Hand-over note, after the visit to the joint purchasing office of several national postal services.

They want a floor-standing six-axis industrial robot arm to move mail trays and parcels between belts and roll cages. The tender is for 400 a year.

**Work**
- Payload 30 kg with gripper, its centre up to 120 mm ahead of the tool mounting face and 80 mm off its axis.
- The mounting face must reach 1.8 m from the turning axis, at any height from 0.5 to 1.2 m.
- Belts stand all round, so it needs a full turn with no dead sector.
- Speed: 90°/s for the three main movements, 180°/s for each wrist movement.
- It must return to a taught point within ±0.5 mm.

**Site**
- Indoors, two shifts a day, paper dust. No oil may drip on the mail.
- The fixed foot must stay within 1.1 m square. Mass up to 900 kg, for the halls' lift trucks.
- If a main movement overruns, the robot itself must stop it.
- With the drives off, staff must be able to free each movement from the foot.

**Connections**
- Tool mounting face to ISO 9409-1-80-6-M8. Their tool changers have ISO 9409-1-50-7-M6 and must come fitted, with air lines in a 28 mm conduit.
- Their valve block (2.2 kg, four M6 on 224 × 88 mm) rides on the arm, within 1 m of the tool mounting face.
- The control cabinet is a separate lot. It has six servo drives for 400 V and a 24 V supply, and connects through two size 10B plugs. Air comes by a 10 mm hose.

**Tender terms**
- Drive spares must be open to competitive purchase for 15 years, so nothing in the drives may come from one maker only.
- Their own fitters must be able to take out wear in the main drives on site, without opening them.
- Price aim: €35,000 without cabinet, which leaves us about €22,000 to make it.

Processes and suppliers are open.

The designer's answer:

**1. What the arm has to hold**

The payload weighs 30 × 9.81 = 294 N. Lifted at half a g it is 441 N, so I take 450 N at the mounting face. That face lies 140 mm from the wrist centre, so the wrist sees 294 × √(0.26² + 0.08²) = 80 N m. The hardest case for the structure is an overrun into the stops.

**2. Reach, with the elbow's drive kept at the shoulder**

The lower arm is 1,000 mm long. The wrist centre lies 900 mm ahead of the elbow, on a tube axis 140 mm above it. With the elbow opened 60° past square, shoulder to wrist centre is 1,878 mm. The shoulder stands 855 mm up and 50 mm forward, so the mounting face reaches 2.03 m at heights of 0.5 and 1.2 m.

A crank of 170 mm and a parallel link drive the upper arm from the shoulder. The shoulder drive then carries the upper arm's weight at the elbow only. With estimated masses of 60 kg for the lower arm and 105 kg for upper arm and wrist, it needs (0.45 × 60 + 105 + 30) × 9.81 × 1.0 = 1,600 N m; link and valve block add some 70.

- *The same gearbox and motor at the elbow:* about 130 kg there adds 1,280 N m. The sum of 2,880 exceeds the 2,450 N m that the drive gives.
- *A counterweight:* 1,670 N m is within the drive's rating, so the arm can do without its mass.

The link has no lever at 90° from square, so elbow travel ends at −60° and +65°.

**3. One gear train, used three times**

Strain-wave and cycloidal reducers are compact, but a robot built round one is tied to its maker's sizes. Spur gears can be cut by any gear shop, as the tender asks. Three stages give 104/29 × 96/15 × 82/11 = 171. A 16 N m motor then gives 16 × 171 × 0.9 = 2,460 N m, and 3,000 rpm gives 105°/s.

- Turning: about 420 kg m² with the motor's rotor (estimate) reaches 90°/s in 420 × 1.57/4,600 = 0.14 s at peak torque.
- Shoulder: 1,670 N m needed, 2,450 rated.
- Elbow: payload 341 and wrist 177 make about 520 N m, against 2,450. The wrist motors at the rear help to balance the rest.

The last mesh carries 4,600/0.164 = 28 kN at peak, on teeth of module 4 and 50 mm face. Using one train for all three axes serves the cost aim: 1,200 equal sets of pinion shafts and their wheels a year.

**4. Play, without ground teeth**

Flank grinding would cost too much, so the flanks stay as hobbed and each module 4 gear is cut 0.08 mm thin to allow for hardening run-out. Left so, the turning axis would have about 2.4 mm of play at full reach, or ±1.2 mm.

The second shaft therefore runs in two bushes bored 0.3 mm off centre and keyed together. A fitter turns them from outside with a pin spanner until 0.03 mm remains at the tightest place. There, all three stages add up to 0.8 mm, or ±0.4 mm; elsewhere run-out adds to it. The same setting takes up the last mesh's wear.

**5. Foot, full turn and stops**

The frame turns on one crossed roller bearing, 210 × 380 mm, round a hollow column. The shoulder stop's estimated 57 kN at 0.156 m makes 8.9 kN m, and the arm's weight adds about 2.2. On the 297 mm race that is 2 × 11.1/0.297 = 75 kN, against 281 kN static.

A fixed stop would cost a dead sector. A dog that swings 37° to either side lets the frame pass 180° both ways. It meets a soft S355 pin of 30 mm, which bends at 355 × 30³/6/33.5 = 48 kN and is then replaced. Polyurethane blocks stop the shoulder.

**6. Shoulder and arm**

The lower arm swings between two gearboxes. One shaft carries a cheek on eight M12 and four dowels; the other cheek rides on a 150 mm ball bearing, through which the other gearbox's shaft drives the crank. Arm, tube and gear cases are aluminium A356. In iron, the lower arm alone would gain about 100 kg. Base, frame, crank and tilt body are ductile iron.

**7. Wrist drives at the rear**

A wrist motor is 156 mm long, too long to sit beside the tilting body in a wrist 220 mm across. Motors 5 and 6 sit behind the elbow and drive through two shafts, one inside the other, to bevel and spur gears.

| Axis | Ratio | Needed | Rated |
|---|---|---|---|
| 4 | 57 | 80 N m, the tilting parts and the valve block | 125 N m |
| 5 | 48.4 | 294 × (0.26 + 0.08) = 100 N m, as axis 6 reacts on it, and about 5 for the tilting parts | 105 N m |
| 6 | 49.9 | 294 × 0.08 = 24 N m | 100 N m |

**8. Cables, air and oil**

Two trunks and the air hose rise through the 56 mm bore of the fixed gear, with slack to twist. At the shoulder, the arm's harness and the hose hang in a loop; when the arm leans forward, they wind onto a saddle of 50 mm radius. A flat on the tube takes the valve block. An adapter carries the tool changer and lets the air lines in from the side. Lip seals close the oil rooms where shafts leave them, and the motors are ordered with oil-tight shafts.

**Making, at 400 a year**

- Large housings: sand castings, with 3 mm of stock on machined faces and 1 to 3° of draft on most walls. Patterns cost far less than die-casting tools.
- Spur gears and pinion shafts: turned, hobbed, case-hardened 16MnCr5, with ground seats. The bevel gears' teeth are milled. The last gears of the main drives are cast 42CrMo4.
- Plates, box and brackets: laser-cut sheet, bent where needed.
- Gearbox covers, 800 a year: thermoformed ABS on a one-sided tool, which asks for draft and round edges.
- Bought: motors with brakes and resolvers, bearings, seals, connectors, screws, rubber buffers, the battery pack for the brakes.

**Assembly and service**

1. Fit stop pin, connectors and bearing to the base; add frame floor, pinion shafts, fixed gear and frame, and set the mesh.
2. Build both gearboxes on the bench and set their meshes. Fit the right one, the lower arm, crank and link, then the left one. Ream their dowel holes in place, then swap the eye bolt on each for a screw.
3. Build the upper arm and wrist, lift them on, and pin elbow and link.
4. Draw in the harness, fill with oil, set the zero marks.

Motors 5 and 6 come out singly once the top cover is off: 34 mm forward, then up.

**Check against the brief**

The model doesn't yet have these changes, which the list below calls for: the base's fork channels, the elbow's polyurethane blocks, and the buttons' shorting of the motor windings.

- Payload 30 kg: static torques met, except that axis 5 is to be tested, since its worst case takes all of its 105 N m; before release, its effective torque over a work cycle has to be worked out, and its ratio raised if that is too much. Strength and life to be tested, once tooth stresses, above all on the cast last gears, and bearing lives are worked out. Adapter and tool changer take 74 mm of the 120 mm and about 1.4 kg of the payload; the buyer must say whether the centre of gripper and load keeps within the 46 mm left.
- Reach 1.8 m: met, 2.03 m at both height limits. Should the elbow's stop blocks leave it only 45° of opening, shoulder to wrist centre is 1,817 mm and the reach still 1.97 m.
- Full turn: met; the stop acts about 2° past 180°.
- Main speeds: met singly, 100°/s. The elbow's motor also follows the shoulder, so the control must slow the two when both turn the same way.
- Wrist speeds: met singly, 220°/s or more. All three at 180°/s can ask 3,250 rpm of motor 6, so the control must slow them. Whether this and the slowing of shoulder and elbow suit the buyer is still to be asked.
- ±0.5 mm: to be tested; ±0.4 mm worked out for the turning axis alone, where its last mesh is tightest. Elsewhere, 0.02 mm more play from run-out adds 0.02 × 2,030/164/2 = 0.12 mm either way and breaks the limit, so the control must end each turn slowly from the same side, which costs time. The other five axes' play has yet to be worked out.
- Foot: met, 0.92 × 0.79 m without cable plugs.
- Mass: 750 kg estimated, to be weighed. At assembly an eye bolt for 340 kg lifts each gearbox; the two can't bear the whole robot. So that nobody slings it from them, an M12 screw then takes the place of each. Lifting by the halls' trucks is missed: before the design is released, the base needs bolt-on fork channels, placed once the robot's centre of gravity is worked out.
- Overrun: turning and shoulder to be tested. Elbow missed at full speed: its lower damper suits jogging at 25°/s, and beyond that the link strikes the arm's web; the upper end has only a small rubber buffer. Before the design is released, it needs polyurethane blocks at both ends, sized for full speed with the shoulder turning against it, which may cost some travel.
- Release from the foot: met, six buttons. They need 24 V, which a dead cabinet doesn't give, so each robot comes with a 24 V battery pack of 2 Ah, kept on a charger nearby. Staff lock the cabinet off, pull its signal plug and put in the pack's, which is wired to the supply contacts only. A main brake takes 0.7 A, so the pack can hold one open for over two hours. Without a counterweight the arm then sinks, so it must be propped first; if someone is caught beneath, a lift truck must take its weight before the button is pressed, then raise it. Slow sinking is missed: before the design is released, the shoulder's and elbow's buttons must also short their motors' windings, but only while the drives are cut off from them, so that an arm left unpropped sinks slowly, at a speed to be tested. Where the contactors for this go, and how the cabinet's motor contactors lock them out, has to be worked out with the cabinet's maker.
- No drips, paper dust, two shifts a day: to be tested. The oil rooms have no breathers, so warm oil presses on the seals. That pressure must be worked out before release, and filtered breathers added if the seals can't bear it.
- Tool, valve and cabinet connections: met; the valve block's middle lies 0.65 m behind the mounting face. Beyond +63° at the elbow, the control must keep the valve block away from the lower arm.
- Spares: met for the gears, which are cut to drawing; the bought parts need second sources named.
- Wear setting on site: met for the last mesh of each main drive; the shoulder gearboxes' outer covers come off first, but the oil rooms stay closed. Missed for the first two meshes, which can't be set; the middle one's wear counts 22/96 = 0.23 as much at the joint. Either both get a setting too, or the buyer agrees to do without; that is open.
- Cost: not costed, so the €22,000 isn't shown; it needs quotes for 400 a year. Sand casting, the common gear train and unground flanks serve it.

design.py (build123d, millimetres) builds the pieces and their assembly, and ends with product, the parts list, where each made piece names the folder of its shop programs. Its other words: bodies: what moves as one, the first standing still; joins: how the copies of a body hold; joints: a tree, each at 0 in the pose drawn; loops: pins that close a linkage; couples: gears, screws, belts and cables; followers: pushed along until they touch; cables: drawn only; order: each copy with the way it comes from, and how far; show: about six seconds of the product at work; stands: false if it is held, hung or bolted down; mounted: what a wall, door or bench holds; pushed: stays until it is moved on; yearly: how many are made in a year; spec: the ratings, loads, sizes and flows of such a product; drives: what moves each axis; tools: tool points with their payload; tolerances: datums, sizes and fits that matter, by piece. Part 1 of 6:

FILE: design.py
import math
from collections import defaultdict
from dataclasses import dataclass
from functools import cache

from build123d import *


# ---------------------------------------------------------------- axes
SHOULDER_X, SHOULDER_Z = -50, 855
ARM_LENGTH, CRANK_RADIUS = 1000, 170
TUBE_Z, FOREARM, FLANGE_REACH = 140, 900, 140  # elbow to tube axis, elbow to wrist centre, wrist centre to flange
BASE_TURN, LEAN, DROOP, ROLL, TILT = 4, 12.6, 8.6, 61, 118
AXIS_2_RANGE, AXIS_3_RANGE = (-100, 100), (-60, 65)  # from upright; from square to the lower arm
STOCK, DRAFT = 3, 1.5  # on castings
PLAY, SNUG, TIGHT, SHRUNK = 0.03, 0.01, 0.02, 0.05  # off a shaft that slides in; on one in a small bearing (k5), pressed in (m6), or in a heated hub (s6)
DOWEL_POSITION = 0.02  # the zone in which a dowel's hole is held where both holes are round
DOWEL_SLOT = 2  # of two dowels that stand far apart, the second goes into a slot that is so much longer than wide
SHIM = 0.5  # as drawn; each shim is chosen at assembly, to preload a pair of taper roller bearings or to take the play out of a pair of mitre gears
# The last mesh of each axis is then closed up: on axes 1 to 3 by eccentric bushes, on axis 4 by the hood's shim, in the wrist by the idlers and the mitre gears' shims.
THINNER = {0.8: 0.01, 1: 0.04, 1.25: 0.05, 1.5: 0.05, 2: 0.06, 4: 0.08}
# Flat joints of the oil rooms are closed with anaerobic flange sealant. Every screw and plug is set with medium thread lock, which also seals its thread.


@dataclass(frozen=True)
class Teeth:
    """Involute spur teeth from z0 to z1, the first one on +X."""
    module: float
    count: int
    shift: float
    z0: float
    z1: float
    pressure: float = 20

    @property
    def backlash(self):
        return THINNER[self.module]

    @property
    def pitch_d(self):
        return self.module * self.count

    @property
    def tip_d(self):
        return self.pitch_d + 2 * self.module * (1 + self.shift)


@dataclass(frozen=True)
class Mitre:
    """Straight bevel teeth at 45 degrees. toe: where they end, as a share of the cone's length; crown: what is turned off their tips' radius."""
    module: float
    toe: float
    crown: float = 0

    @property
    def pitch_r(self):
        return self.module * MITRE_TEETH / 2

    @property
    def addendum(self):
        return 0.85 * self.module


def centres(a, b):
    return (a.pitch_d + b.pitch_d) / 2


def polar(r, angle, about=(0, 0)):
    return about[0] + r * math.cos(math.radians(angle)), about[1] + r * math.sin(math.radians(angle))


def ring_of(d, count, start=0, about=(0, 0)):
    return [polar(d / 2, start + 360 * k / count, about) for k in range(count)]


def heading(a, b):
    return math.degrees(math.atan2(b[1] - a[1], b[0] - a[0]))


def third_corner(a, from_a, b, from_b, side=1):
    """The point at these distances from a and b, left of the line from a to b."""
    span = math.dist(a, b)
    return polar(from_a, heading(a, b) + side * math.degrees(math.acos((from_a**2 + span**2 - from_b**2) / (2 * from_a * span))), a)


def both(*points):
    """These points and their mirror images across the first coordinate's axis."""
    return [*points, *((p[0], -p[1], *p[2:]) for p in points[::-1])]


# ---------------------------------------------------------------- the gear train of axes 1, 2 and 3
# Z runs from the motor's face into the gear case. Ratio 171.
MOTOR_PINION, FIRST_WHEEL = Teeth(1.5, 29, 0, 33, 54), Teeth(1.5, 104, 0, 35, 53)
FIRST_PINION, SECOND_WHEEL = Teeth(2, 15, 0.3, 86, 114), Teeth(2, 96, -0.3, 88, 112)
SECOND_PINION, OUTPUT_GEAR = Teeth(4, 11, 0.2, 35, 88, 25), Teeth(4, 82, -0.2, 36, 86, 25)
NEAR_SEAT, FAR_SEAT = 12, 133  # floors of the pinion shafts' bearing seats
# The second shaft runs in two eccentric bushes, which a spindle through the shaft keys together. With the gearbox closed, the setting bush is turned from outside,
# clockwise, until the last mesh has 0.03 of play at its tightest place, and is clamped by its screws. Its swing takes up 0.36 of backlash; it is drawn at the loose end.
MESH_BUSH_D, MESH_BUSH_LENGTH, MESH_BUSH_FLOOR, ECCENTRIC, BUSH_SWING = 65, 15, 6, 0.3, 80
SETTING_FLANGE, SETTING_THICK, SETTING_CIRCLE, SETTING_FACE = 98, 6, 84, FAR_SEAT + NEAR_SEAT
SPINDLE_D, SPINDLE_FLAT, SPINDLE_BORE = 10, 8, 13
GREASE_RING = 0.3  # the upper bearings of axis 1 stand above the oil: they run in grease, which a ring under each keeps in and a nipple renews
OUTPUT_NEAR, OUTPUT_FAR, OUTPUT_END = 5, 141, -30  # floors of the output bearings' seats; the shaft's driving end
OUTPUT_D, OUTPUT_BORE, OUTPUT_HUB, MAIN_HUB = 120, 62, 134, 146
OUTPUT_TAIL, SPIGOT_D, SPIGOT_LENGTH = 155, 72, 16  # the shaft's outer end, where its screws go in; its pilot in arm or crank
OUTPUT_BOLTS, OUTPUT_DOWELS = ring_of(92, 8), ring_of(92, 4, 22.5)
MOTOR_FLANGE, MOTOR_SPIGOT, MOTOR_CIRCLE, MOTOR_SHAFT, MOTOR_LENGTH, MOTOR_PLATE = 190, 130, 165, 24, 290, 16  # IEC 60072 FF165
MOTOR_RING = 138, 3.5  # bore and cord of the O-ring under the flange

# name: kind, bore, outside, width, grams
BEARINGS = {
    "32924": ("taper roller", 120, 165, 29, 1780), "32916": ("taper roller", 80, 110, 20, 540), "32910": ("taper roller", 50, 72, 15, 190),
    "32008": ("taper roller", 40, 68, 19, 270), "32006": ("taper roller", 30, 55, 17, 170), "30204": ("taper roller", 20, 47, 15.25, 125),
    "61830": ("sealed ball", 150, 190, 20, 1400), "6009": ("sealed ball", 45, 75, 16, 245), "61907": ("sealed ball", 35, 55, 10, 80),
    "61904": ("ball", 20, 37, 9, 38), "61804": ("ball", 20, 32, 7, 18), "16101": ("ball", 12, 30, 8, 23), "NKIB5905": ("needle and angular contact ball", 25, 42, 25, 134),
    "3904": ("double row angular contact", 20, 37, 13, 52), "BS2-2205": ("sealed spherical roller", 25, 52, 23, 210), "NJ202": ("cylindrical roller", 15, 35, 11, 48),
}
NKIB_STEP = 2  # its inner ring is so much wider than its outer ring
# drawn cup needle bearing: bore, outside, width, grams
NEEDLE_CUPS = {"HK1512": (15, 21, 12, 11), "HK2012": (20, 26, 12, 14), "HK2020": (20, 26, 20, 24)}
# bore: outside, width (DIN 3760)
SEALS = {460: (490, 12), 150: (180, 12), 120: (150, 12), 80: (100, 10), 60: (80, 7), 52: (80, 8), 45: (62, 8), 40: (55, 7), 35: (52, 7), 20: (26, 4)}
# bore: groove's diameter and width, and the ring's thickness, lug, back, gap and grams (DIN 472)
CIRCLIPS = {42: (44.5, 1.85, 1.75, 5.9, 4.1, 7.1, 5.4), 52: (55, 2.15, 2, 6.7, 4.7, 11, 8.2)}
# name: width, height, length, depth in the shaft (DIN 6885 A; the widest is form B, with square ends)
KEYS = {"10x8x25": (10, 8, 25, 5), "8x7x20": (8, 7, 20, 4), "8x7x40": (8, 7, 40, 4), "22x14x22": (22, 14, 22, 9), "6x6x16": (6, 6, 16, 3.5), "6x6x20": (6, 6, 20, 3.5), "5x5x16": (5, 5, 16, 3)}
# shoulder's diameter: its length, thread, thread's length, neck, head's diameter and height, key, grams (ISO 7379)
SHOULDER_SCREWS = {12: (20, 10, 16, 7.9, 18, 8, 6, 40), 16: (30, 12, 18, 9.6, 24, 11, 8, 96)}
# thread: pitch, clearance hole, counterbore, head diameter
METRIC = {3: (0.5, 3.4, 6.5, 5.5), 4: (0.7, 4.5, 8, 7), 5: (0.8, 5.5, 10, 8.5), 6: (1, 6.6, 11, 10), 8: (1.25, 9, 15, 13),
          10: (1.5, 11, 18, 16), 12: (1.75, 13.5, 20, 18), 16: (2, 17.5, 26, 24), 20: (2.5, 22, 33, 30)}
HEX_KEYS = {4: 3, 5: 4, 6: 5, 8: 6, 10: 8, 12: 10, 16: 14}
WASHERS = {6: (6.4, 12, 1.6), 12: (13, 24, 2.5)}  # ISO 7089
# cable gland's thread: its length, spanner size, height, thickest cable, and the locknut's spanner size and thickness
GLANDS = {12: (7, 15, 21, 7, 18, 5), 16: (7, 19, 23, 10, 22, 5), 25: (9, 30, 30, 17, 32, 6), 32: (9, 36, 35, 21, 41, 7)}
# P-clip's cable: from the cable's axis to the M5 screw, the liner's straight length and its arc, grams of band and liner
CLIPS = {8: (12.5, 4.7, 281, 4.9, 0.9), 10: (13, 5.34, 285, 5.4, 1.1), 20: (18.5, 7.96, 299, 8.2, 2.1), 28: (22.5, 9.66, 305, 10.4, 2.9)}
CLIP_WIDTH, CLIP_BAND, CLIP_LINER, CLIP_LEGS = 12, 0.8, 1.5, 1.8

# ---------------------------------------------------------------- base and turning frame
BASE_R, BASE_TOP, BASE_REAR, BASE_WALL, FOOT_TOP, LUG_TOP = 395, 152, 430, 17, 72, 85
FLOOR_BOLTS = [(-422, 0), *both((238, -345))]
SYNC_TARGET = (-300, 0)  # a screw head that passes 6 under the sync switch
BASE_PLUGS, BASE_SCALE, SCALE_PITCH = [*both((-55, -345)), (-345, 70)], (75, -305), 36
FOOT_PLATE_AT, FOOT_PLATE_SIZE = (193, -348), (48, 44)
# The stop of axis 1: a padded pin in the base meets a dog under the frame, which swings aside so that the whole turn is free.
# The pin is soft: at full speed it bends, at 48 to 66 kN, by about 14 mm, and is then replaced. The pocket's wall backs the dog right behind the pin.
STOP_AT, STOP_PIN_D, STOP_FOOT_D, STOP_PIN_FLOOR, STOP_SLEEVE = (-345, -70), 30, 36, 97, (45, 50)
DOG_RADIUS, DOG_LENGTH, DOG_WIDTH, DOG_THICK, DOG_SWING, DOG_CEILING, DOG_ROOM, DOG_PIVOT = 270, 90, 36, 19.05, 37, 196, 20, 16
SLEW_Z, SLEW_BORE, SLEW_OD, SLEW_WIDTH, SLEW_PLAY = 158, 210, 380, 40, 0.08
SLEW_INNER, SLEW_OUTER = ring_of(240, 16), ring_of(350, 16, -2)  # as in the crossed roller ring RU297
NECK_D, NECK_END, NECK_SEAL_Z, COLUMN_TOP, COLUMN_BORE = 460, 155, 159, 235, 70
NECK_SEAL_TOP, WEAR_SLEEVE_BORE, WEAR_SLEEVE_WIDTH = NECK_SEAL_Z + SEALS[NECK_D][1], 455.2, 18  # the seal runs on a ground sleeve
COLUMN_BOLTS, COLUMN_DOWELS = ring_of(112, 8), ring_of(112, 2, 22.5)
SOCKET_Y, SOCKET_Z, SOCKET_SCREWS = 38, 78, [(y, z) for y in (-108, 108) for z in (28, 128)]
AIR_INLET, BASE_EARTH, BASE_EARTH_X, SWITCH_X, SWITCH_Z = (0, 44), (0, 116), 396, -286, 192
SUMP_DRAIN, DRAIN_OUTLET = (190, 0), (0, 82)  # the oil of axis 1 runs out by a hose to the connector plate
BUTTONS, BUTTON_THREAD, BUTTON_NUT = [(y, z) for y in (-78, 78) for z in (108, 78, 48)], 19, (22, 3)  # brake release, behind the robot and out from under the arm
FRAME_BOTTOM, FRAME_TOP, FRAME_WALL, FRAME_CEILING, FLOOR_TOP, DECK_Z, FOOT_Z = 210, 340, 14, 328, 228, 360, 343
FRAME_FRONT, FRONT_SEAT = -325, -325.5
FRAME_PLAN = both((FRAME_FRONT, -192, 22), (-255, -277, 22), (374, -277, 58))
FRONT_PLATE_HALF, FRONT_PLATE_TOP, FRONT_SCREWS = 180, FRAME_TOP - 4, [(y, z) for y in (-150, 150) for z in (230, 315)]
FRONT_WINDOW = (-100, 100, 245, 305)  # the way to the sync switch's lead
TURN_MOTOR, TURN_MOTOR_ANGLE, FRAME_HUB = (280, 180), 25, 348
TURN_FIRST = polar(centres(MOTOR_PINION, FIRST_WHEEL), -110, TURN_MOTOR)
TURN_SECOND = third_corner((0, 0), centres(SECOND_PINION, OUTPUT_GEAR), TURN_FIRST, centres(FIRST_PINION, SECOND_WHEEL), -1)
FRAME_BOLTS = [*(polar(208, a) for a in range(105, 286, 30)), (200, -138), (310, -48), (344, 104), (172, 228), (20, 209)]
FRAME_DOWELS = [polar(208, 180), (262, -112)]
FOOT_BOLTS, FOOT_DOWELS = [(-265, -22), (-190, -22), (137, 17)], [(-228, -22), (130, -22)]  # x, and depth from the gear case's inner face
WINDOW_BOLT, FOOT_THICK = (72, 54), 22
TOWER_AT, TOWER_D, TOWER_FOOT, TOWER_TOP, BAND_Z, BAND_X = (224, -201), 120, 385, 910, (422, 748), 163
TOWER_SCREWS, TOWER_SPOT_FACE = [(300, -250), (300, -152)], 1.5
BOX_X, BOX_LENGTH, BOX_WIDTH, BOX_HEIGHT, BOX_SHEET = -316, 122, 190, 112, 1.9
BOX_SCREWS = [(x, y) for x in (22, 80) for y in (-108, 108)]
BOARD_AT, BOARD_SIZE, BOARD_POST = (-262, 0), (80, 160), 65
BOARD_SCREWS, CELL_HOLDER_HOLES = [(x, y) for x in (-34, 34) for y in (-74, 0, 74)], [(-15.4, 62, 3.2), (1.6, 62, 3.2)]
# The plate that closes the box behind, and each cable's y, height and gland in it
GLAND_PLATE_X, GLAND_SHEET, GLAND_FOOT, GLAND_PLATE_SCREWS = BOX_X + BOX_LENGTH - 2, 1.9, 34, both((24, -78))
ENTRIES = {"power trunk": (25, 40, 32), "arm harness": (-28, 40, 32), "signal trunk": (-28, 88, 25),
           "power 1": (41, 88, 16), "signal 1": (10, 88, 16), "power 2": (-72, 40, 16), "signal 2": (-72, 88, 16), "power 3": (72, 40, 16), "signal 3": (72, 88, 16)}
# The stand on which the loop of harness and air hose through axis 2 begins: its upright's rear face, its clips' height, and each cable's y and the side of its screw.
STAND_X, STAND_SHEET, STAND_BEND, STAND_CLIP_Z, STAND_CLIPS = 96, 3.04, 3.5, 510, {20: (78, -1), 10: (99, 1)}
STAND_FOOT, STAND_SCREWS = 32, [(18, -14), (18, 22)]
FRAME_CLIPS, CLIP_PAD = {10: (40, 100), 8: (40, 66)}, FRAME_TOP + 8  # the leads of motor 1

# ---------------------------------------------------------------- shoulder gearboxes: Z points outward from the inner face, Y up
CASE_Y, CASE_DEPTH, CASE_R, CASE_WALL, CASE_FLOOR, CASE_BOSS, PEAR_TILT = 180, 81, 208, 14, 12, -20, 17.5
PEAR_CORNERS = [(237, -222), (160, -464), (0, -514)]
SHOULDER_MOTOR = polar(335, PEAR_TILT - 90)
SHOULDER_SECOND = polar(centres(SECOND_PINION, OUTPUT_GEAR), -93)
SHOULDER_FIRST = third_corner(SHOULDER_SECOND, centres(FIRST_PINION, SECOND_WHEEL), SHOULDER_MOTOR, centres(MOTOR_PINION, FIRST_WHEEL), -1)
RIM_BOLTS = [*(polar(188, a) for a in range(10, 171, 32)), *((s * x, y) for s in (-1, 1) for x, y in ((198, -80), (210, -190), (183, -315), (142, -442))), (0, -490)]
RIM_DOWELS = [(205, -135), (-170, -375)]
SUPPORT_BOLTS, SUPPORT_SPIGOT, EYE_AT = ring_of(210, 6, 30), 170, (32, 210, 32)
# The stops of axis 2, between drum and right gear case: 1 degree past each end, a lug on the arm squeezes a polyurethane block (55 Shore D) endways against a cast abutment.
# At full speed and load the block stops the arm within 8 degrees, short of the motors
BLOCK_R, BLOCK_SIDE, BLOCK_THICK, BLOCK_SCREW, BLOCK_HOLE = 156, 64, 36, 12, 14  # BLOCK_HOLE: from its middle toward the abutment
LUG_ANGLE, LUG_FLANK, STOP_MARGIN = -75.5, 24.5, 1
CASE_RING, CASE_SCALE = (350, 402, 6), (-36, 18)  # the raised ring on the inner face; the scale of axis 2, beside the eye bolt's hole
LID_CEILING, LID_TOP, STRIP_WIDTH, COVER_FLAT, COVER_TOP, COVER_WALL, DIMPLE = 117, 128, 13, 150, 175, 2.75, 8
COVER_SCREWS = [(-135, -70, COVER_TOP), (123, 73, COVER_TOP), (146, -163, COVER_TOP), (5, -428, COVER_FLAT)]
VENT_ENDS = [(-121, -252), (-72, -334)]

# ---------------------------------------------------------------- lower arm, crank and link: Z along the arm, X to the rear
DRUM_R, DRUM_HALF, CHEEK_INSIDE, ARM_HALF, HEAD_HALF, HEAD_R, ARM_WALL, CHANNEL_X = 185, 135, 110, 103, 88, 50, 9, 30
ARM_SIDE = [(-156, 98, 0), (-120, 0, 0), (97, 0, 0), (97, 640, 40), (15, 852, 14), (-107, 852, 14), (-118.5, 145, 60)]
ARM_NECK = [(-100, 560, 0), (90, 560, 0), (90, 655, 40), (49, 830, 60), (49, 1000, 0), (-47, 1012, 0), (-70, 945, 60), (-103, 848, 0)]
# each plate: face, middle height, width, height
ACCESS_PLATE, TYPE_PLATE, CONDUIT_PLATE, PLATE_THICK = (-122, 424, 148, 122), (-118, 661, 134, 62), (-118, 762, 122, 88), 3.04
THIRD_BEARING_Y, ARM_SCALE_Z, HEAD_CORE = -137, 902, 16
# When the arm leans forward, harness and air hose wind onto a round saddle in the drum's lip, in a lane beside the crank.
SADDLE_R, SADDLE_ANGLE, LANE_Y, SADDLE_RIM = 50, -108, 62, 5
ARM_CLIPS = {20: (-22, 400), 10: (22, 400)}  # harness and air hose, on the web behind the access plate
DRUM_CLIPS = {20: (-46, 62), 10: (-4, 62)}  # on the right cheek, close to axis 2
LINK_EYE_R, LINK_EYE_HALF, LINK_DEPTH, LINK_HALF, LINK_BANDS = 37, 18, 70, 27, [(240, 390), (715, 900)]
CRANK_CHEEKS, FORK_HALF, CRANK_PIN_HEADS, ELBOW_PIN_FLOOR = ((-82, -36), (32, 56)), 21, (-80, 56), 58
LINK_STOP_Z, LINK_STOP_X = 262, 2.5  # seat of the damper that the link meets when the upper arm is right down

# ---------------------------------------------------------------- upper arm: the elbow is the origin, X points to the rear
HOUSING_HALF, EAR_INSIDE, EAR_OUTSIDE, EAR_R, NOSE_X, NOSE_D, HOUSING_REAR, HOUSING_DECK, SEAM_Z = 108, 93, 133, 86, -235, 200, 258, 204, 178
ELBOW_SEAT_Y, ELBOW_CAP_D, LINK_CAP_D, LINK_BOSS_Y = 102, 146, 66, 28
NECK_RELIEF = (-78, 0, 30, 49)  # x and z of the hollow between the ears that clears the lower arm's neck until the link has pressed its damper home
FRONT_SEAT_X, DUCT_AT, DUCT_D, BUFFER_AT, SKIRT_BOTTOM = -194, (-110, -68), 30, (190, -100), -36
HOUSING_SCALE, HOUSING_FILL, HOUSING_EARTH, HOUSING_DRAINS = (-214, -97), (-50, 58), (-36, -94), [(110, 70), (222, 70)]
TOP_COVER_Z, TOP_COVER_WALL, TOP_COVER_BAND, TOP_COVER_SCREWS = 332, 4, 1.5, [(x, 191) for x in (-74, 48, 245)]
DRUM_D, POT_FLOOR, POT_REAR, REAR_END, REAR_SEAT = 236, 282, 322, 378, 342
# axis 4, ratio 57, and the first stage of axes 5 and 6; here the teeth's Z is the upper arm's X
ROLL_PINION, ROLL_WHEEL = Teeth(1, 15, 0.3, 32, 47), Teeth(1, 92, -0.3, 33, 46)
ROLL_SHAFT, TUBE_GEAR = Teeth(1.5, 13, 0.3, 52, 80), Teeth(1.5, 120, -0.3, 55, 77)
TILT_PINION, TILT_INPUT = Teeth(1.25, 19, 0.3, 299, 309), Teeth(1.25, 160, -0.3, 299.5, 308.5)
TURN_PINION, TURN_INPUT = Teeth(1.25, 19, 0.3, 310, 320), Teeth(1.25, 165, -0.3, 310.5, 319.5)  # the larger wheel, so that its pinion is drawn out past the other
HOOD_FRONT, HOOD_WALL, HOOD_REAR, HOOD_LID_THICK, HOOD_FOOT, HOOD_SHIM_THICK = -5, 22, ROLL_SHAFT.z1, 15.88, 214, 0.46
HOOD_LID, HOOD_SOLE = HOOD_REAR + HOOD_LID_THICK, HOUSING_DECK + HOOD_SHIM_THICK
# The pot's head is stepped back: motors 5 and 6 come forward by 33 to free their pinions, and have 35 to the hood's lid.
POT_STEP, WRIST_MOTOR_FACE, WRIST_MOTOR_WALL = 203, 287, 298
ROLL_MOTOR = (0, 283)
ROLL_MIDDLE = third_corner((0, TUBE_Z), centres(ROLL_SHAFT, TUBE_GEAR), ROLL_MOTOR, centres(ROLL_PINION, ROLL_WHEEL), -1)
WRIST_MOTORS = [polar(centres(TILT_PINION, TILT_INPUT), 70, (0, TUBE_Z)), polar(centres(TURN_PINION, TURN_INPUT), 114, (0, TUBE_Z))]
SMALL_FLANGE, SMALL_SPIGOT, SMALL_CIRCLE, SMALL_SHAFT, SMALL_LENGTH, SMALL_PLATE = 80, 70, 90, 14, 156, 8
HOOD_BOLTS, HOOD_LID_BOLTS = both((6, -94), (38, -94)), both((88, -94))
HOOD_LID_SCREWS = [(-76, 224), (-42, 256), (-25, 308), (32, 308), (72, 277)]
HOOD_DOWELS, HOOD_LID_DOWELS = both((22, -94)), [(-59, 240), (53, 294)]
POT_BOLTS, POT_DOWELS = [polar(76, a, (0, TUBE_Z)) for a in (25, 155, 205, 248, 292, 335)], [(-76, TUBE_Z), (76, TUBE_Z)]
REAR_CIRCLE = 223
REAR_SCREWS, REAR_DOWELS = [*(polar(REAR_CIRCLE / 2, a, (0, TUBE_Z)) for a in (20, 160, 205, 248, 292, 335)), (0, 274)], ring_of(REAR_CIRCLE, 2, 0, (0, TUBE_Z))
TUBE_FRONT, TUBE_FLAT, TUBE_WALL, TUBE_JOINT, TUBE_SHAFT_D, TRACK_BORE = -638, 71, 8, -196, 80 + TIGHT, 140
TUBE_BOLTS, END_RING_SCREWS = ring_of(102, 8, 22.5), ring_of(68, 6)
WRIST_BOLTS, WRIST_DOWEL = [(y, z) for y in (-56, 56) for z in (-53, 53)], 56
VALVE_X, VALVE_SCREWS = -394, [(x, y) for x in (-112, 112) for y in (-44, 44)]
TUBE_SCALE, TUBE_SPARE_HOLES = (-257, -100), [(x, y) for x in (-575, -262) for y in (-50, 50)]
# Clips of the valves' hose and lead on either side of axis 4, and of the conduit to the tool: x and y of their flats
NOSE_CLIPS, TUBE_CLIPS, CONDUIT_CLIP, SIDE_CLIPS = (-208, 96), (-285, 100), (-620, 106), {10: (8, 1), 8: (-8, -1), 28: (24, -1)}
OUTER_SHAFT_D, OUTER_SHAFT_BORE, INNER_SHAFT_D, SHAFT_LEAD_IN = 35 + SNUG, 23, 20 + SNUG, 1.5

# ---------------------------------------------------------------- wrist: its centre is the origin; in a half, Z points outward
WRIST_R, WRIST_SLOT, WRIST_SIDE, WRIST_COVER, WRIST_BACK, WRIST_NECK = 78, 52, 77, 107, FOREARM + TUBE_FRONT, 199
SIDE_PINION, TILT_GEAR = Teeth(1.5, 16, 0.3, 71.2, 92.2, 25), Teeth(1.5, 92, 0.3, 78, 92, 25)
# The idlers are sorted by the thickness of their teeth: each side gets the thickest that runs free, which closes up both of its meshes.
LARGE_IDLER, SMALL_IDLER = Teeth(1.5, 78, -0.3, 71.2, 92.2, 25), Teeth(1.5, 33, -0.3, 71.2, 92.2, 25)
SIDE_MITRE, LAST_MITRE = Mitre(4, 0.74), Mitre(4.5, 0.68, 1)  # from the long shafts to the side shafts
MITRE_TEETH, MITRE_ANGLE, MITRE_FRONT, MITRE_BACK, MITRE_BORE = 15, 25, 25, 46, 20
MITRE_THINNER = 0.05  # off each mitre gear's teeth
SPLINE, SPLINE_LAND = Teeth(0.8, 29, 0, MITRE_FRONT + SHIM, 36.5, 25), 25  # carries the torque of axis 6; with the depth and angle of a gear hob
HALF_BOLTS, HALF_DOWEL = [(130, 66), (168, 66)], (149, 56)
SIDE_SCREWS, CAP_SCREWS, WRIST_CAP_D = [(232, 0), *both((64, 62), (186, 58))], ring_of(74, 3), 106
SIDE_DOWEL, SIDE_PLUG, IDLER_PIN, IDLER_PIN_FLOOR = (232, 22), (70, 0), (20, 45), 57
TRUNNION_SEAT, TRUNNION_END, TRUNNION_BOLTS, TRUNNION_DOWELS = 74, 77.5, ring_of(36, 6), ring_of(36, 2, 90)
TILT_BODY_R, TILT_BODY_HALF, TILT_PLUG, NOSE_BACK, NOSE_FRONT = 60, 50, (0, 10), 58, 122
WRIST_PLATE_X, WRIST_PLATE_SIZE = 233, 50
TRUNNION_SEAL_Z, TRUNNION_FOOT, SEAL_BOSS_D = 49, 47, 90  # the seal's outer face, its track's inner end, and the ring round the seal
NOSE_BOLTS, NOSE_DOWELS = both(polar(44, 45), polar(44, 100)), both(polar(44, 72))
FLANGE_D, FLANGE_BOLTS, FLANGE_DOWEL, FLANGE_RECESS = 100, ring_of(80, 6, 30), (40, 0), 50  # ISO 9409-1-80-6-M8
COUPLING_SPIGOT, (COUPLING_DOWEL, *COUPLING_SCREWS) = 31.5, ring_of(50, 8)  # ISO 9409-1-50-7-M6
ADAPTER_LENGTH, ADAPTER_WAIST, HOSE_THREAD = 58, 84, 20  # the screws' counterbores flute the waist

# ================================================================ sketches and features
# An outline is a list of circles (u, v, r) with a string drawn round them anticlockwise; r is negative at a hollow corner.
# Across the axis X, (u, v) is (y, z); across Y it is (x, z); across Z it is (x, y).


def point(axis, u, v, w):
    return Vector({"X": (w, u, v), "Y": (u, w, v), "Z": (u, v, w)}[axis])


def station(axis, at, level, way=1):
    """A place on a line along the axis, its Z pointing that way."""
    return Location(Plane(point(axis, *at, level), x_dir=point(axis, 1, 0, 0), z_dir=point(axis, 0, 0, math.copysign(1, way))))


def round_of(d, at=(0, 0)):
    return [(*at, d / 2)]


def grown(outline, by):
    return [(u, v, r + by) for u, v, r in outline]


def turned_by(outline, angle):
    return [(*polar(math.hypot(p[0], p[1]), heading((0, 0), p) + angle), *p[2:]) for p in outline]


def corners(points):
    """The outline through these corners (u, v, radius)."""
    if sum(a[0] * b[1] - a[1] * b[0] for a, b in zip(points, points[1:] + points[:1])) < 0:
        points = points[::-1]
    outline = []
    for before, (u, v, r), after in zip(points[-1:] + points[:-1], points, points[1:] + points[:1]):
        turn = (heading((u, v), after) - heading(before, (u, v)) + 180) % 360 - 180
        centre = polar(r / math.cos(math.radians(turn / 2)), heading(before, (u, v)) + turn / 2 + math.copysign(90, turn), (u, v))
        outline.append((*centre, math.copysign(r, turn)))
    return outline


def box_of(u0, u1, v0, v1, r=0):
    return corners([(u0, v0, r), (u1, v0, r), (u1, v1, r), (u0, v1, r)])


def arcs_of(outline):
    """For each circle: centre, radius, and the direction and sweep of the string's normal on it."""
    if len(outline) == 1:
        return [(outline[0][:2], outline[0][2], 0, 360)]
    normals = [heading(a, b) - 90 + math.degrees(math.asin((a[2] - b[2]) / math.dist(a[:2], b[:2]))) for a, b in zip(outline, outline[1:] + outline[:1])]
    return [(c[:2], c[2], a, (b - a) % 360 if c[2] >= 0 else -((a - b) % 360)) for c, a, b in zip(outline, normals[-1:] + normals[:-1], normals)]


def sketch_of(outline, flip=1):
    """The outline as a face in XY; flip = -1 mirrors v."""
    if len(outline) == 1:
        u, v, r = outline[0]
        return Face(Wire([Edge.make_circle(r, Plane((u, flip * v, 0)))]))
    bends = [[Vector(u, flip * v) for u, v in (polar(r, a + k * sweep / 2, c) for k in range(3))] for c, r, a, sweep in arcs_of(outline)]
    edges = []
    for bend, following in zip(bends, bends[1:] + bends[:1]):
        if (bend[0] - bend[2]).length > 1e-4:
            edges.append(Edge.make_three_point_arc(*bend))
        if (bend[2] - following[0]).length > 1e-4:
            edges.append(Edge.make_line(bend[2], following[0]))
    face = Face(Wire(edges))
    return face if face.normal_at().Z > 0 else Face(Wire([e.reversed() for e in edges[::-1]]))


def prism(axis, outline, start, end, draft=0, edge=0):
    """The outline drawn out from start to end, narrowing by the draft, with its far edge rounded."""
    place, height = station(axis, (0, 0), start, end - start), abs(end - start)
    face = sketch_of(outline, round(Plane(place).y_dir.dot(point(axis, 0, 1, 0))))
    solid = Solid.extrude_taper(face, Vector(0, 0, height), draft) if draft else Solid.extrude(face, Vector(0, 0, height))
    if edge:
        solid = solid.fillet(edge, solid.faces().sort_by(Axis.Z)[-1].edges())
    return solid.moved(place)


def pad(axis, outline, start, end, draft=0, edge=0, mode=Mode.ADD):
    add(prism(axis, outline, start, end, draft, edge), mode=mode)


def hollow(axis, outline, start, end, draft=0, edge=0):
    pad(axis, outline, start, end, draft, edge, Mode.SUBTRACT)


def bosses(axis, places, d, start, end, draft=0, edge=0, mode=Mode.ADD):
    add([prism(axis, round_of(d, at[:2]), start, end, draft, edge) for at in places], mode=mode)


def either_side(outline, half, draft=DRAFT, edge=0):
    """A body drawn both ways from its parting at y = 0."""
    add([prism("Y", outline, 0, side * half, draft, edge) for side in (-1, 1)])


def rib(a, b, thick):
    return [(*a, thick / 2), (*b, thick / 2)]


def steps(start, *lands):
    """A stepped line (r, z) from z = start; each land is (diameter, the z at which it ends)."""
    ends = [start, *(z for _, z in lands)]
    return [(d / 2, z) for (d, z1), z0 in zip(lands, ends) for z in (z0, z1)]


def lathe(outside, inside=None, lead=0.5):
    """The half section between two lines (r, z) that run the same way, with a lead-in chamfer on each square outer corner."""
    line = [*outside, *(inside or [(0, outside[0][1]), (0, outside[-1][1])])[::-1]]
    line = [p for p, q in zip(line, line[1:] + line[:1]) if math.dist(p, q) > 1e-6]
    section = []
    for before, here, after in zip(line[-1:] + line[:-1], line, line[1:] + line[:1]):
        square = abs((heading(here, after) - heading(before, here)) % 360 - 90) < 1
        if lead and square and here[0] > 0 and min(math.dist(here, before), math.dist(here, after)) > 2.2 * lead:
            section += [polar(lead, heading(here, before), here), polar(lead, heading(here, after), here)]
        else:
            section.append(here)
    return section


def revolved(section):
    return Solid.revolve(Face(Wire.make_polygon([(max(r, 0), 0, z) for r, z in section])), 360, Axis.Z)


def spin(section, place=Location(), mode=Mode.ADD):
    add(revolved(section).moved(place), mode=mode)


@dataclass
class Drilled:
    """A hole from top to bottom along the axis. kind: "through", "blind", "tap" (blind), "tap through", "ream" (blind) or "ream through".
    head: (diameter, level of its floor) of a counterbore; sink: diameter of a 90 degree countersink."""
    axis: str
    at: tuple
    top: float
    bottom: float
    d: float
    kind: str = "through"
    head: tuple = None
    sink: float = 0
    fine: float = None

    @property
    def pitch(self):
        return self.fine or METRIC[self.d][0]

    @property
    def way(self):
        return math.copysign(1, self.top - self.bottom)

    @property
    def drill_d(self):
        if "tap" in self.kind:
            return round(self.d - self.pitch + 0.01, 1)
        return self.d - (0.2 if self.d < 13 else 0.5) if "ream" in self.kind else self.d

    @property
    def drill_depth(self):
        """How deep the drill's full diameter goes."""
        return abs(self.top - self.bottom) + (3 * self.pitch if self.kind == "tap" else 1.5 if self.kind == "ream" else 0)

    @property
    def seat(self):
        """Where a screw's head bears."""
        return station(self.axis, self.at, self.head[1] if self.head else self.top, self.way)

    @property
    def far_seat(self):
        """The same, for a screw that goes in from the other end."""
        return station(self.axis, self.at, self.bottom, -self.way)

    def solid(self):
        r, depth = self.d / 2, abs(self.top - self.bottom)
        if self.head:
            line = [(self.head[0] / 2, 0), *((x, -abs(self.top - self.head[1])) for x in (self.head[0] / 2, r))]
        else:
            line = [(self.sink / 2, 0), (r, r - self.sink / 2)] if self.sink else [(r, 0)]
        line.append((r, -depth))
        if self.kind in ("tap", "ream"):
            line += [(self.drill_d / 2, -depth), (self.drill_d / 2, -self.drill_depth)]
        tip = 0 if "through" in self.kind else 0.3 * self.drill_d
        return revolved([(0, 0), *line, (0, -self.drill_depth - tip)]).moved(station(self.axis, self.at, self.top, self.way))


@dataclass
class Milled:
    """All that lies inside the outline and outside the island, from top to bottom; without an outline, the whole face.
    fit: a seat or spigot that gets a finish pass; mouth: the level of a bore's lead-in chamfer; groove_in: the bore in whose wall it is a groove."""
    axis: str
    top: float
    bottom: float
    outline: list = None
    island: list = None
    fit: bool = False
    mouth: float = None
    groove_in: float = None

    @property
    def way(self):
        return math.copysign(1, self.top - self.bottom)

    def solid(self):
        if self.mouth is not None:
            (u, v, r), lip, depth = self.outline[0], abs(self.top - self.mouth), abs(self.top - self.bottom)
            line = [(0, 0), (r + LEAD_IN, 0), *[(r + LEAD_IN, -lip)] * bool(lip), (r, -lip - LEAD_IN), (r, -depth), (0, -depth)]
            return revolved(line).moved(station(self.axis, (u, v), self.top, self.way))
        room = prism(self.axis, self.outline or box_of(-1500, 1500, -1500, 1500), self.top, self.bottom)
        return room.cut(prism(self.axis, self.island, self.top + self.way, self.bottom - self.way)) if self.island else room


LEAD_IN = 0.5


def seat(axis, at, d, top, bottom, lead_in=True):
    """A bored seat that opens in a machined face at top."""
    return Milled(axis, top, bottom, round_of(d, at), fit=True, mouth=top if lead_in else None)


def bearing_seat(axis, at, bearing, top, bottom):
    """A blind seat whose floor bears on the outer ring only."""
    _, bore, outside, _, _ = BEARINGS[bearing]
    return [seat(axis, at, bore_for(bearing), top, bottom), Milled(axis, bottom, bottom - math.copysign(1, top - bottom), round_of(round(outside - 0.3 * (outside - bore)), at))]


def circlip_groove(axis, at, bearing, face, way):
    """Beside this face of the bearing's outer ring, toward the mouth of its seat."""
    d, width, *_ = CIRCLIPS[outside_of(bearing)]
    return Milled(axis, face + way * width, face, round_of(d, at), groove_in=outside_of(bearing))


def bush_angle(second):
    """Where the eccentric points. Its swing carries the second shaft toward the output gear, and never toward the first shaft."""
    return heading(second, (0, 0)) + 90 + BUSH_SWING / 2


def bush_place(second):
    return polar(-ECCENTRIC, bush_angle(second), second)


def bush_seat(second, top, bottom):
    return seat("Z", bush_place(second), MESH_BUSH_D, top, bottom)


def setting_seat(second, face, ceiling):
    """For the setting bush: its bore, and the holes of its screws."""
    return [bush_seat(second, face, ceiling - 1), *tapped("Z", ring_of(SETTING_CIRCLE, 3, bush_angle(second), bush_place(second)), 6, face, face - 14)]


def tapped(axis, places, size, top, bottom, kind="tap"):
    return [Drilled(axis, at[:2], top, bottom, size, kind) for at in places]


def ports(axis, places, top, bottom, size=12):
    """A thread of pitch 1.5 through a wall, for a plug, a gland or a hose fitting."""
    return [Drilled(axis, at, top, bottom, size, "tap through", fine=1.5) for at in places]


def motor_seat(at, face, way):
    """For a main motor: its spigot's seat, and the groove that squeezes its O-ring by 23%."""
    bore, cord = MOTOR_RING
    return [seat("Z", at, MOTOR_SPIGOT + PLAY, face, face + 4 * way), Milled("Z", face, face + way * (cord - 0.8), round_of(bore + 2 * (cord + 1.1), at), round_of(bore, at))]


def clip_screw(cable_d, at):
    """Where the screw of a P-clip goes, beside the cable's first coordinate."""
    return at[0] + CLIPS[cable_d][0], at[1]


def side_clip_holes(at, level, *cables):
    """For P-clips on a flat that faces +Y, round cables that run along X."""
    return tapped("Y", [(at[0], level + SIDE_CLIPS[d][0] + SIDE_CLIPS[d][1] * CLIPS[d][0]) for d in cables], 5, at[1], at[1] - 10)


def index_mark(axis, at, face, way):
    """The dot that stands at a scale's middle tick, or beside its fellow, when the axis is at zero."""
    return Drilled(axis, at, face + way, face - way, 2, "blind")


def clear(axis, places, size, top, bottom, head=None):
    """Clearance holes for screws of this size; head: the level to which they are counterbored."""
    return [Drilled(axis, at[:2], top, bottom, METRIC[size][1], head=None if head is None else (METRIC[size][2], head)) for at in places]


def sunk(axis, places, size, top, bottom):
    return [Drilled(axis, at[:2], top, bottom, METRIC[size][1], sink=2.24 * size + 0.1) for at in places]


def reamed(axis, places, d, top, bottom, kind="ream"):
    return [Drilled(axis, at, top, bottom, d, kind) for at in places]


def dowel_slot(axis, at, toward, d, top, bottom):
    """For the second of two dowels: a slot that points at the first, and takes up the scatter of their distance."""
    ends = (polar(s * DOWEL_SLOT / 2, heading(toward, at), at) for s in (-1, 1))
    return Milled(axis, top, bottom, rib(*ends, d + PLAY), fit=True)


def hole_and_slot(axis, near, far, d, top, bottom, kind="ream"):
    return [*reamed(axis, [near], d, top, bottom, kind), dowel_slot(axis, far, near, d, top, bottom)]


def square_ended(key):
    return KEYS[key][2] <= KEYS[key][0]


def keyway(key, shaft_d, middle, run_out=0):
    """The keyway, P9, in a shaft along Z, on its +X side; run_out opens it toward -Z."""
    width, height, length, deep = KEYS[key]
    if square_ended(key):
        return Milled("X", shaft_d / 2 - deep + height, shaft_d / 2 - deep, box_of((TIGHT - width) / 2, (width - TIGHT) / 2, middle - length / 2 - 5, middle + length / 2 + 5, 5), fit=True)
    return Milled("X", shaft_d / 2 + 0.1, shaft_d / 2 - deep, rib((0, middle - (length - width) / 2 - run_out), (0, middle + (length - width) / 2), width - TIGHT), fit=True)


def keyway_top(key, bore):
    return bore / 2 + KEYS[key][1] - KEYS[key][3] + 0.3


def broach(key, bore, z0, z1):
    hollow("Z", box_of(0, keyway_top(key, bore), -KEYS[key][0] / 2, KEYS[key][0] / 2), z0, z1)


def machine(cuts):
    for cut in cuts:
        if isinstance(cut, Milled):
            add(cut.solid(), mode=Mode.SUBTRACT)
    if holes := [cut.solid() for cut in cuts if isinstance(cut, Drilled)]:
        add(holes, mode=Mode.SUBTRACT)


def machined(blank, cuts):
    with BuildPart() as piece:
        add(blank)
        machine(cuts)
    return piece.part


def involute(angle):
    return math.tan(angle) - angle


def half_gap(r, module, count, pressure, thinner):
    """Half the angle, in radians, between two teeth at radius r; thinner comes off each tooth at the pitch circle."""
    base = module * count / 2 * math.cos(pressure)
    return math.pi / 2 / count + thinner / (module * count) - involute(pressure) + involute(math.acos(min(1, base / r)))


def hob(teeth):
    """Cuts the gaps between the teeth."""
    pressure, tip = math.radians(teeth.pressure), teeth.tip_d / 2
    root, thinner = tip - 2.25 * teeth.module, teeth.backlash - 2 * teeth.shift * teeth.module * math.tan(pressure)
    low = max(root, teeth.pitch_d / 2 * math.cos(pressure))
    count = 4 if teeth.count < 40 else 2
    radii = [low + (tip + 0.1 - low) * k / count for k in range(count + 1)]
    corner = teeth.module * (math.pi / 4 - 1.25 * math.tan(pressure)) + teeth.backlash / 2

    def half_angle(r):
        """Below the involute, the hob's corner leaves a fillet."""
        flank = half_gap(r, teeth.module, teeth.count, pressure, thinner)
        return flank if r >= low else min(flank, math.acos(root / r) + 2 * (corner - math.sqrt(r**2 - root**2)) / teeth.pitch_d)

    edges, feet, tops = [], [], []
    for side in (1, -1):
        at = lambda r: Vector(*polar(r, 180 / teeth.count + side * math.degrees(half_angle(r))), teeth.z0)
        edges += [Edge.make_three_point_arc(*map(at, radii[k:k + 3])) for k in range(0, count, 2)]
        if low - root > 0.05:
            edges.append(Edge.make_three_point_arc(at(root), at((root + low) / 2), at(low)))
        feet.append(at(root if low - root > 0.05 else low))
        tops.append(at(radii[-1]))
    beyond = Vector(*polar(tip + teeth.module, 180 / teeth.count), teeth.z0)
    gap = Face(Wire([*edges, Edge.make_line(*feet), *(Edge.make_line(top, beyond) for top in tops)]))
    with PolarLocations(0, teeth.count):
        add(Solid.extrude(gap, Vector(0, 0, teeth.z1 - teeth.z0)), mode=Mode.SUBTRACT)


def turned(section, cuts=(), teeth=None, hub=None):
    """A turned piece with its milled and drilled features, its teeth, and its hub's keyway (key, bore)."""
    with BuildPart() as piece:
        spin(section)
        machine(cuts)
        if hub:
            broach(*hub, min(z for _, z in section), max(z for _, z in section))
        if teeth:
            hob(teeth)
    return piece.part


def outside_of(bearing):
    return BEARINGS[bearing][2]


def bore_for(bearing):
    """The seat that grips its outer ring: N7, or K7 where that would close a small ball bearing's play."""
    kind, _, outside, _, _ = BEARINGS[bearing]
    return outside - (SNUG if kind == "ball" else TIGHT if outside < 100 else 2 * TIGHT)


def cup_seat(cup):
    """The seat that presses a needle cup round: N6 in steel, R6 in aluminium."""
    return NEEDLE_CUPS[cup][1] - TIGHT - SNUG


def width_of(bearing):
    return BEARINGS[bearing][3]

# ================================================================ base and turning frame


@cache
def base_casting():
    with BuildPart() as base:
        pad("Z", [(0, 0, BASE_R), *both((255, -377, 18), (BASE_REAR - 31, -140, 30))], STOCK, BASE_TOP, 1, 6)
        for side in (-1, 1):  # the sunk feet
            hollow("Z", corners([(-20, side * 423, 10), (330, side * 470, 10), (470, side * 152, 10)]), BASE_TOP + 1, FOOT_TOP, 2, 4)
        pad("Z", box_of(-450, -380, -33, 33, 8), STOCK, LUG_TOP, DRAFT, 4)
        hollow("Z", round_of(76, FLOOR_BOLTS[0]), BASE_TOP + 1, LUG_TOP + 1, 2)
        pad("X", box_of(-120, 120, 16, 140, 8), BASE_REAR - 12, BASE_REAR)  # seat of the connector plate
        with BuildPart(mode=Mode.SUBTRACT):  # open from below, with six ribs
            pad("Z", corners(both((-400, -400, 0), (-10, -392, 0), (BASE_REAR - BASE_WALL, -158, 30))), STOCK, BASE_TOP - BASE_WALL, DRAFT)
            pad("Z", [(0, 0, BASE_R - BASE_WALL), *both((BASE_REAR - 40, -130, 30))], STOCK, BASE_TOP - BASE_WALL, DRAFT, 8, Mode.INTERSECT)
            hollow("Z", round_of(290), BASE_TOP, 118, 6, 6)
            hollow("Z", round_of(104, (-410, 0)), BASE_TOP, 0, DRAFT)
            for angle in range(30, 360, 60):
                hollow("Z", rib(polar(140, angle), polar(420, angle), 20), BASE_TOP, 40, DRAFT)
        hollow("X", box_of(-94, 94, 24, 128, 10), BASE_REAR - 30, BASE_REAR)
        pad("Z", round_of(74, STOP_AT), BASE_TOP - 6, STOP_PIN_FLOOR - 16, 3)
        pad("X", box_of(-12, 12, BASE_EARTH[1] - 12, BASE_TOP - 6, 4), BASE_EARTH_X, BASE_EARTH_X - 22)  # lug for the earth screw
        bosses("Z", [(x + 4 * (y == 0), y - math.copysign(4, y) * (y != 0)) for x, y in FLOOR_BOLTS], 54, STOCK + 1, -STOCK, 5)
        spin([(239, 150), (258, 150), (255, NECK_SEAL_TOP + STOCK), (242, NECK_SEAL_TOP + STOCK)])  # ring round the seal
        spin([(0, 150), (138, 150), (136, SLEW_Z + STOCK), (109, SLEW_Z + STOCK), (108, 173), (80, 173), (77, 177), (75, COLUMN_TOP + STOCK), (0, COLUMN_TOP + STOCK)])
        hollow("Z", round_of(COLUMN_BORE - 4), COLUMN_TOP + STOCK, 100)
    return base.part


BASE_SCALE_SCREWS = [(BASE_SCALE[0] + s * SCALE_PITCH / 2, BASE_SCALE[1]) for s in (-1, 1)]
BASE_CUTS = [
    Milled("Z", -STOCK, 0), Milled("Z", COLUMN_TOP + STOCK, COLUMN_TOP),
    Milled("Z", 174, SLEW_Z, round_of(290), round_of(SLEW_BORE - SLEW_PLAY), fit=True),
    Milled("Z", NECK_SEAL_TOP + STOCK, NECK_SEAL_TOP, round_of(540), round_of(470)), Milled("Z", NECK_SEAL_TOP, NECK_SEAL_Z, round_of(SEALS[NECK_D][0]), round_of(440), fit=True),
    seat("Z", (0, 0), COLUMN_BORE, COLUMN_TOP, COLUMN_TOP - 8),
    *tapped("Z", SLEW_INNER, 12, SLEW_Z, SLEW_Z - 24), *tapped("Z", COLUMN_BOLTS, 12, COLUMN_TOP, COLUMN_TOP - 30),
    Drilled("Z", FLOOR_BOLTS[0], LUG_TOP + 1, 0, 22, head=(40, LUG_TOP - 2)),
    *(Drilled("Z", at, FOOT_TOP, 0, 22, head=(40, FOOT_TOP - 2)) for at in FLOOR_BOLTS[1:]),
    *tapped("Z", [*BASE_PLUGS, SYNC_TARGET], 12, BASE_TOP, BASE_TOP - BASE_WALL, "tap through"), *tapped("Z", BASE_SCALE_SCREWS, 4, BASE_TOP, BASE_TOP - 9), *tapped("Z", [FOOT_PLATE_AT], 6, FOOT_TOP, FOOT_TOP - 11),
    seat("Z", STOP_AT, STOP_FOOT_D, BASE_TOP, STOP_PIN_FLOOR, False), *ports("Z", [SUMP_DRAIN], BASE_TOP, BASE_TOP - BASE_WALL),
    *reamed("Z", COLUMN_DOWELS, 12, COLUMN_TOP, COLUMN_TOP - 14), *tapped("X", SOCKET_SCREWS, 6, BASE_REAR, BASE_REAR - 11), *tapped("X", [BASE_EARTH], 6, BASE_EARTH_X, BASE_EARTH_X - 13),
]


def make_base():
    return machined(base_casting(), BASE_CUTS)


STOP_PIN_TOP = BASE_TOP + STOP_SLEEVE[1]
STOP_PIN = lathe([*steps(STOP_PIN_FLOOR, (STOP_FOOT_D + TIGHT, BASE_TOP - 3)), *steps(BASE_TOP, (STOP_PIN_D, STOP_PIN_TOP))], lead=1)
STOP_PIN_CUTS = tapped("Z", [(0, 0)], 10, STOP_PIN_TOP, STOP_PIN_TOP - 15)  # for a puller


def make_stop_pin():
    return turned(STOP_PIN, STOP_PIN_CUTS)


def plate(outline, thick, holes):
    """Flat sheet with holes, each round (u, v, d) or an outline."""
    with BuildPart() as sheet:
        pad("Z", outline, 0, thick)
        add([prism("Z", hole if isinstance(hole, list) else round_of(hole[2], hole[:2]), 0, thick) for hole in holes], mode=Mode.SUBTRACT)
    return sheet.part


# Cut-out 35 x 60 and screws at 32 x 83, for a bulkhead housing of size 10B
SOCKET_FEET = [(s * SOCKET_Y + y, SOCKET_Z + z) for s in (-1, 1) for y in (-16, 16) for z in (-41.5, 41.5)]
SOCKET_WINDOWS = [box_of(s * SOCKET_Y - 17.5, s * SOCKET_Y + 17.5, SOCKET_Z - 30, SOCKET_Z + 30, 2) for s in (-1, 1)]
CONNECTOR_PLATE = box_of(-118, 118, 18, 138, 8), PLATE_THICK, [*((*at, 6.6) for at in SOCKET_SCREWS), *SOCKET_WINDOWS, *((*at, 4.5) for at in SOCKET_FEET),
                                                               (*AIR_INLET, 20.5), (*DRAIN_OUTLET, 20.5), *((*at, BUTTON_THREAD + 0.2) for at in BUTTONS)]


def make_connector_plate():
    return plate(*CONNECTOR_PLATE)


FOOT_PLATE = box_of(*(s * size / 2 for size in FOOT_PLATE_SIZE for s in (-1, 1)), 3), PLATE_THICK, [(0, 0, METRIC[6][1])]


def make_foot_plate():
    return plate(*FOOT_PLATE)


FLOOR_PLAN = [(0, 0, NECK_D / 2 + 4), (*FRAME_DOWELS[1], 17), (*FRAME_BOLTS[8], 17), (*FRAME_BOLTS[9], 14), (*TURN_MOTOR, 60), (*FRAME_BOLTS[10], 17)]
CHAMBER_PLAN = [(0, 0, 180), (*TURN_SECOND, 104), (*TURN_FIRST, 86), (*TURN_MOTOR, 38)]
SLEW_TOP, FLOOR_BOSS, SWITCH_SCREWS = SLEW_Z + SLEW_WIDTH, 240, [(y, SWITCH_Z) for y in (-18, 18)]
DOG_ANGLE = heading(STOP_AT, (0, 0))
DOG_AT, DOG_FLOOR = polar(DOG_RADIUS, DOG_ANGLE), DOG_CEILING - DOG_ROOM
DOG_SEAT = DOG_FLOOR + SHOULDER_SCREWS[DOG_PIVOT][0]  # the pivot's shoulder stands so deep in a bored seat
STOP_DOG = rib((0, 0), (DOG_LENGTH, 0), DOG_WIDTH), DOG_THICK, []
STOP_DOG_CUTS = [Drilled("Z", (0, 0), DOG_THICK, 0, DOG_PIVOT + 0.5)]


def dog_sweep(length, r, play=0):
    return [(*DOG_AT, r + play), *((*polar(length, DOG_ANGLE + s * DOG_SWING, DOG_AT), r) for s in (-1, 1))]


def make_stop_dog():
    return machined(plate(*STOP_DOG), STOP_DOG_CUTS)


@cache
def frame_floor_casting():
    with BuildPart() as floor:
        pad("Z", FLOOR_PLAN, FLOOR_TOP + STOCK, 206, 1)
        pad("Z", round_of(NECK_D + 2), 207, NECK_END - STOCK, 1)
        pad("Z", box_of(SWITCH_X - STOCK, -222, -27, 27, 3), FLOOR_TOP + STOCK, 178, 1)  # lug for the sync switch
        with BuildPart():  # the walls of the dog's pocket, as far out as the stop sleeve lets them
            pad("Z", dog_sweep(64, 42), 207, DOG_FLOOR, 1)
            pad("Z", round_of(2 * math.hypot(*STOP_AT) - STOP_SLEEVE[0] - 5), 207, DOG_FLOOR, 1, mode=Mode.INTERSECT)
        hollow("Z", round_of(428), NECK_END - STOCK, 180, 3, 6)
        hollow("Z", round_of(SLEW_OD - 5), 179, SLEW_TOP - STOCK, 3)
        hollow("Z", round_of(294), 190, FLOOR_TOP + STOCK, 2)
        for at, d in ((TURN_SECOND, 84), (TURN_FIRST, 68), (DOG_AT, 26)):
            pad("Z", round_of(d, at), FLOOR_TOP + STOCK, FLOOR_BOSS + STOCK, 3)
    return floor.part


FLOOR_SEAT = DECK_Z - FAR_SEAT - GREASE_RING
FLOOR_RING_HOLES = [*clear("Z", SLEW_OUTER[:1], 12, FLOOR_TOP + STOCK, SLEW_TOP, head=FLOOR_TOP - 20),  # this one lies under the mesh bush
                    *clear("Z", SLEW_OUTER[1:], 12, FLOOR_TOP + STOCK, SLEW_TOP, head=FLOOR_TOP - 15)]
FRAME_FLOOR_CUTS = [
    Milled("Z", NECK_END - STOCK, NECK_END), Milled("Z", NECK_END, NECK_END + WEAR_SLEEVE_WIDTH, round_of(520), round_of(WEAR_SLEEVE_BORE + 0.1), fit=True),
    seat("Z", (0, 0), SLEW_OD + SLEW_PLAY, 180, SLEW_TOP), Milled("Z", SLEW_TOP, SLEW_TOP + 2, round_of(310)),  # the seat bears on the outer ring only
    Milled("Z", DOG_FLOOR, DOG_CEILING, dog_sweep(80, DOG_WIDTH / 2, 0.5)), seat("Z", DOG_AT, DOG_PIVOT + PLAY, DOG_CEILING, DOG_SEAT, False), *tapped("Z", [DOG_AT], 12, DOG_SEAT, DOG_SEAT + 21),
    Milled("Z", 176, FRAME_BOTTOM, box_of(SWITCH_X - 30, SWITCH_X, -45, 45, 10)), *tapped("X", SWITCH_SCREWS, 4, SWITCH_X, SWITCH_X + 10),
    Milled("Z", FLOOR_BOSS + STOCK, FLOOR_BOSS), Milled("Z", FLOOR_TOP + STOCK, FLOOR_TOP, grown(FLOOR_PLAN, 25), [(*TURN_SECOND, 45), (*DOG_AT, 15), (*TURN_FIRST, 36)]),
    bush_seat(TURN_SECOND, FLOOR_BOSS, FLOOR_SEAT - MESH_BUSH_FLOOR), *bearing_seat("Z", TURN_FIRST, "30204", FLOOR_BOSS, FLOOR_SEAT),
    *FLOOR_RING_HOLES, *tapped("Z", FRAME_BOLTS[:7] + FRAME_BOLTS[11:], 12, FLOOR_TOP, FLOOR_TOP - 26), *tapped("Z", FRAME_BOLTS[7:11], 12, FLOOR_TOP, 206, "tap through"),
    *reamed("Z", FRAME_DOWELS, 10, FLOOR_TOP, FLOOR_TOP - 12),
]


def make_frame_floor():
    return machined(frame_floor_casting(), FRAME_FLOOR_CUTS)


FRAME_FEET, FRAME_FOOT_DOWELS = ([(x, side * (CASE_Y + depth)) for side in (-1, 1) for x, depth in places] for places in (FOOT_BOLTS, FOOT_DOWELS))
FRAME_WINDOWS = [(WINDOW_BOLT[0], side * (CASE_Y + WINDOW_BOLT[1])) for side in (-1, 1)]
FRAME_BOX_SCREWS = [(BOX_X + x, y) for x, y in BOX_SCREWS]
FRAME_BOARD_POSTS = [(BOARD_AT[0] + x, BOARD_AT[1] + y) for x, y in BOARD_SCREWS]
TURN_MOTOR_BOLTS = ring_of(MOTOR_CIRCLE, 4, TURN_MOTOR_ANGLE, TURN_MOTOR)
SWITCH_LEAD, FRAME_EARTH, OIL_FILL = (-262, -72), (-300, -54), (150, 90)
FIRST_NIPPLE = polar(15, heading(TURN_MOTOR, TURN_FIRST), TURN_FIRST)
TERMINAL_SCREWS = [(BOARD_AT[0], y) for y in (-50, 50)]
FRAME_PLATE_SCREWS = [(GLAND_PLATE_X + x, y) for x, y in GLAND_PLATE_SCREWS]
FRAME_CLIP_SCREWS = [clip_screw(d, at[::-1])[::-1] for d, at in FRAME_CLIPS.items()]
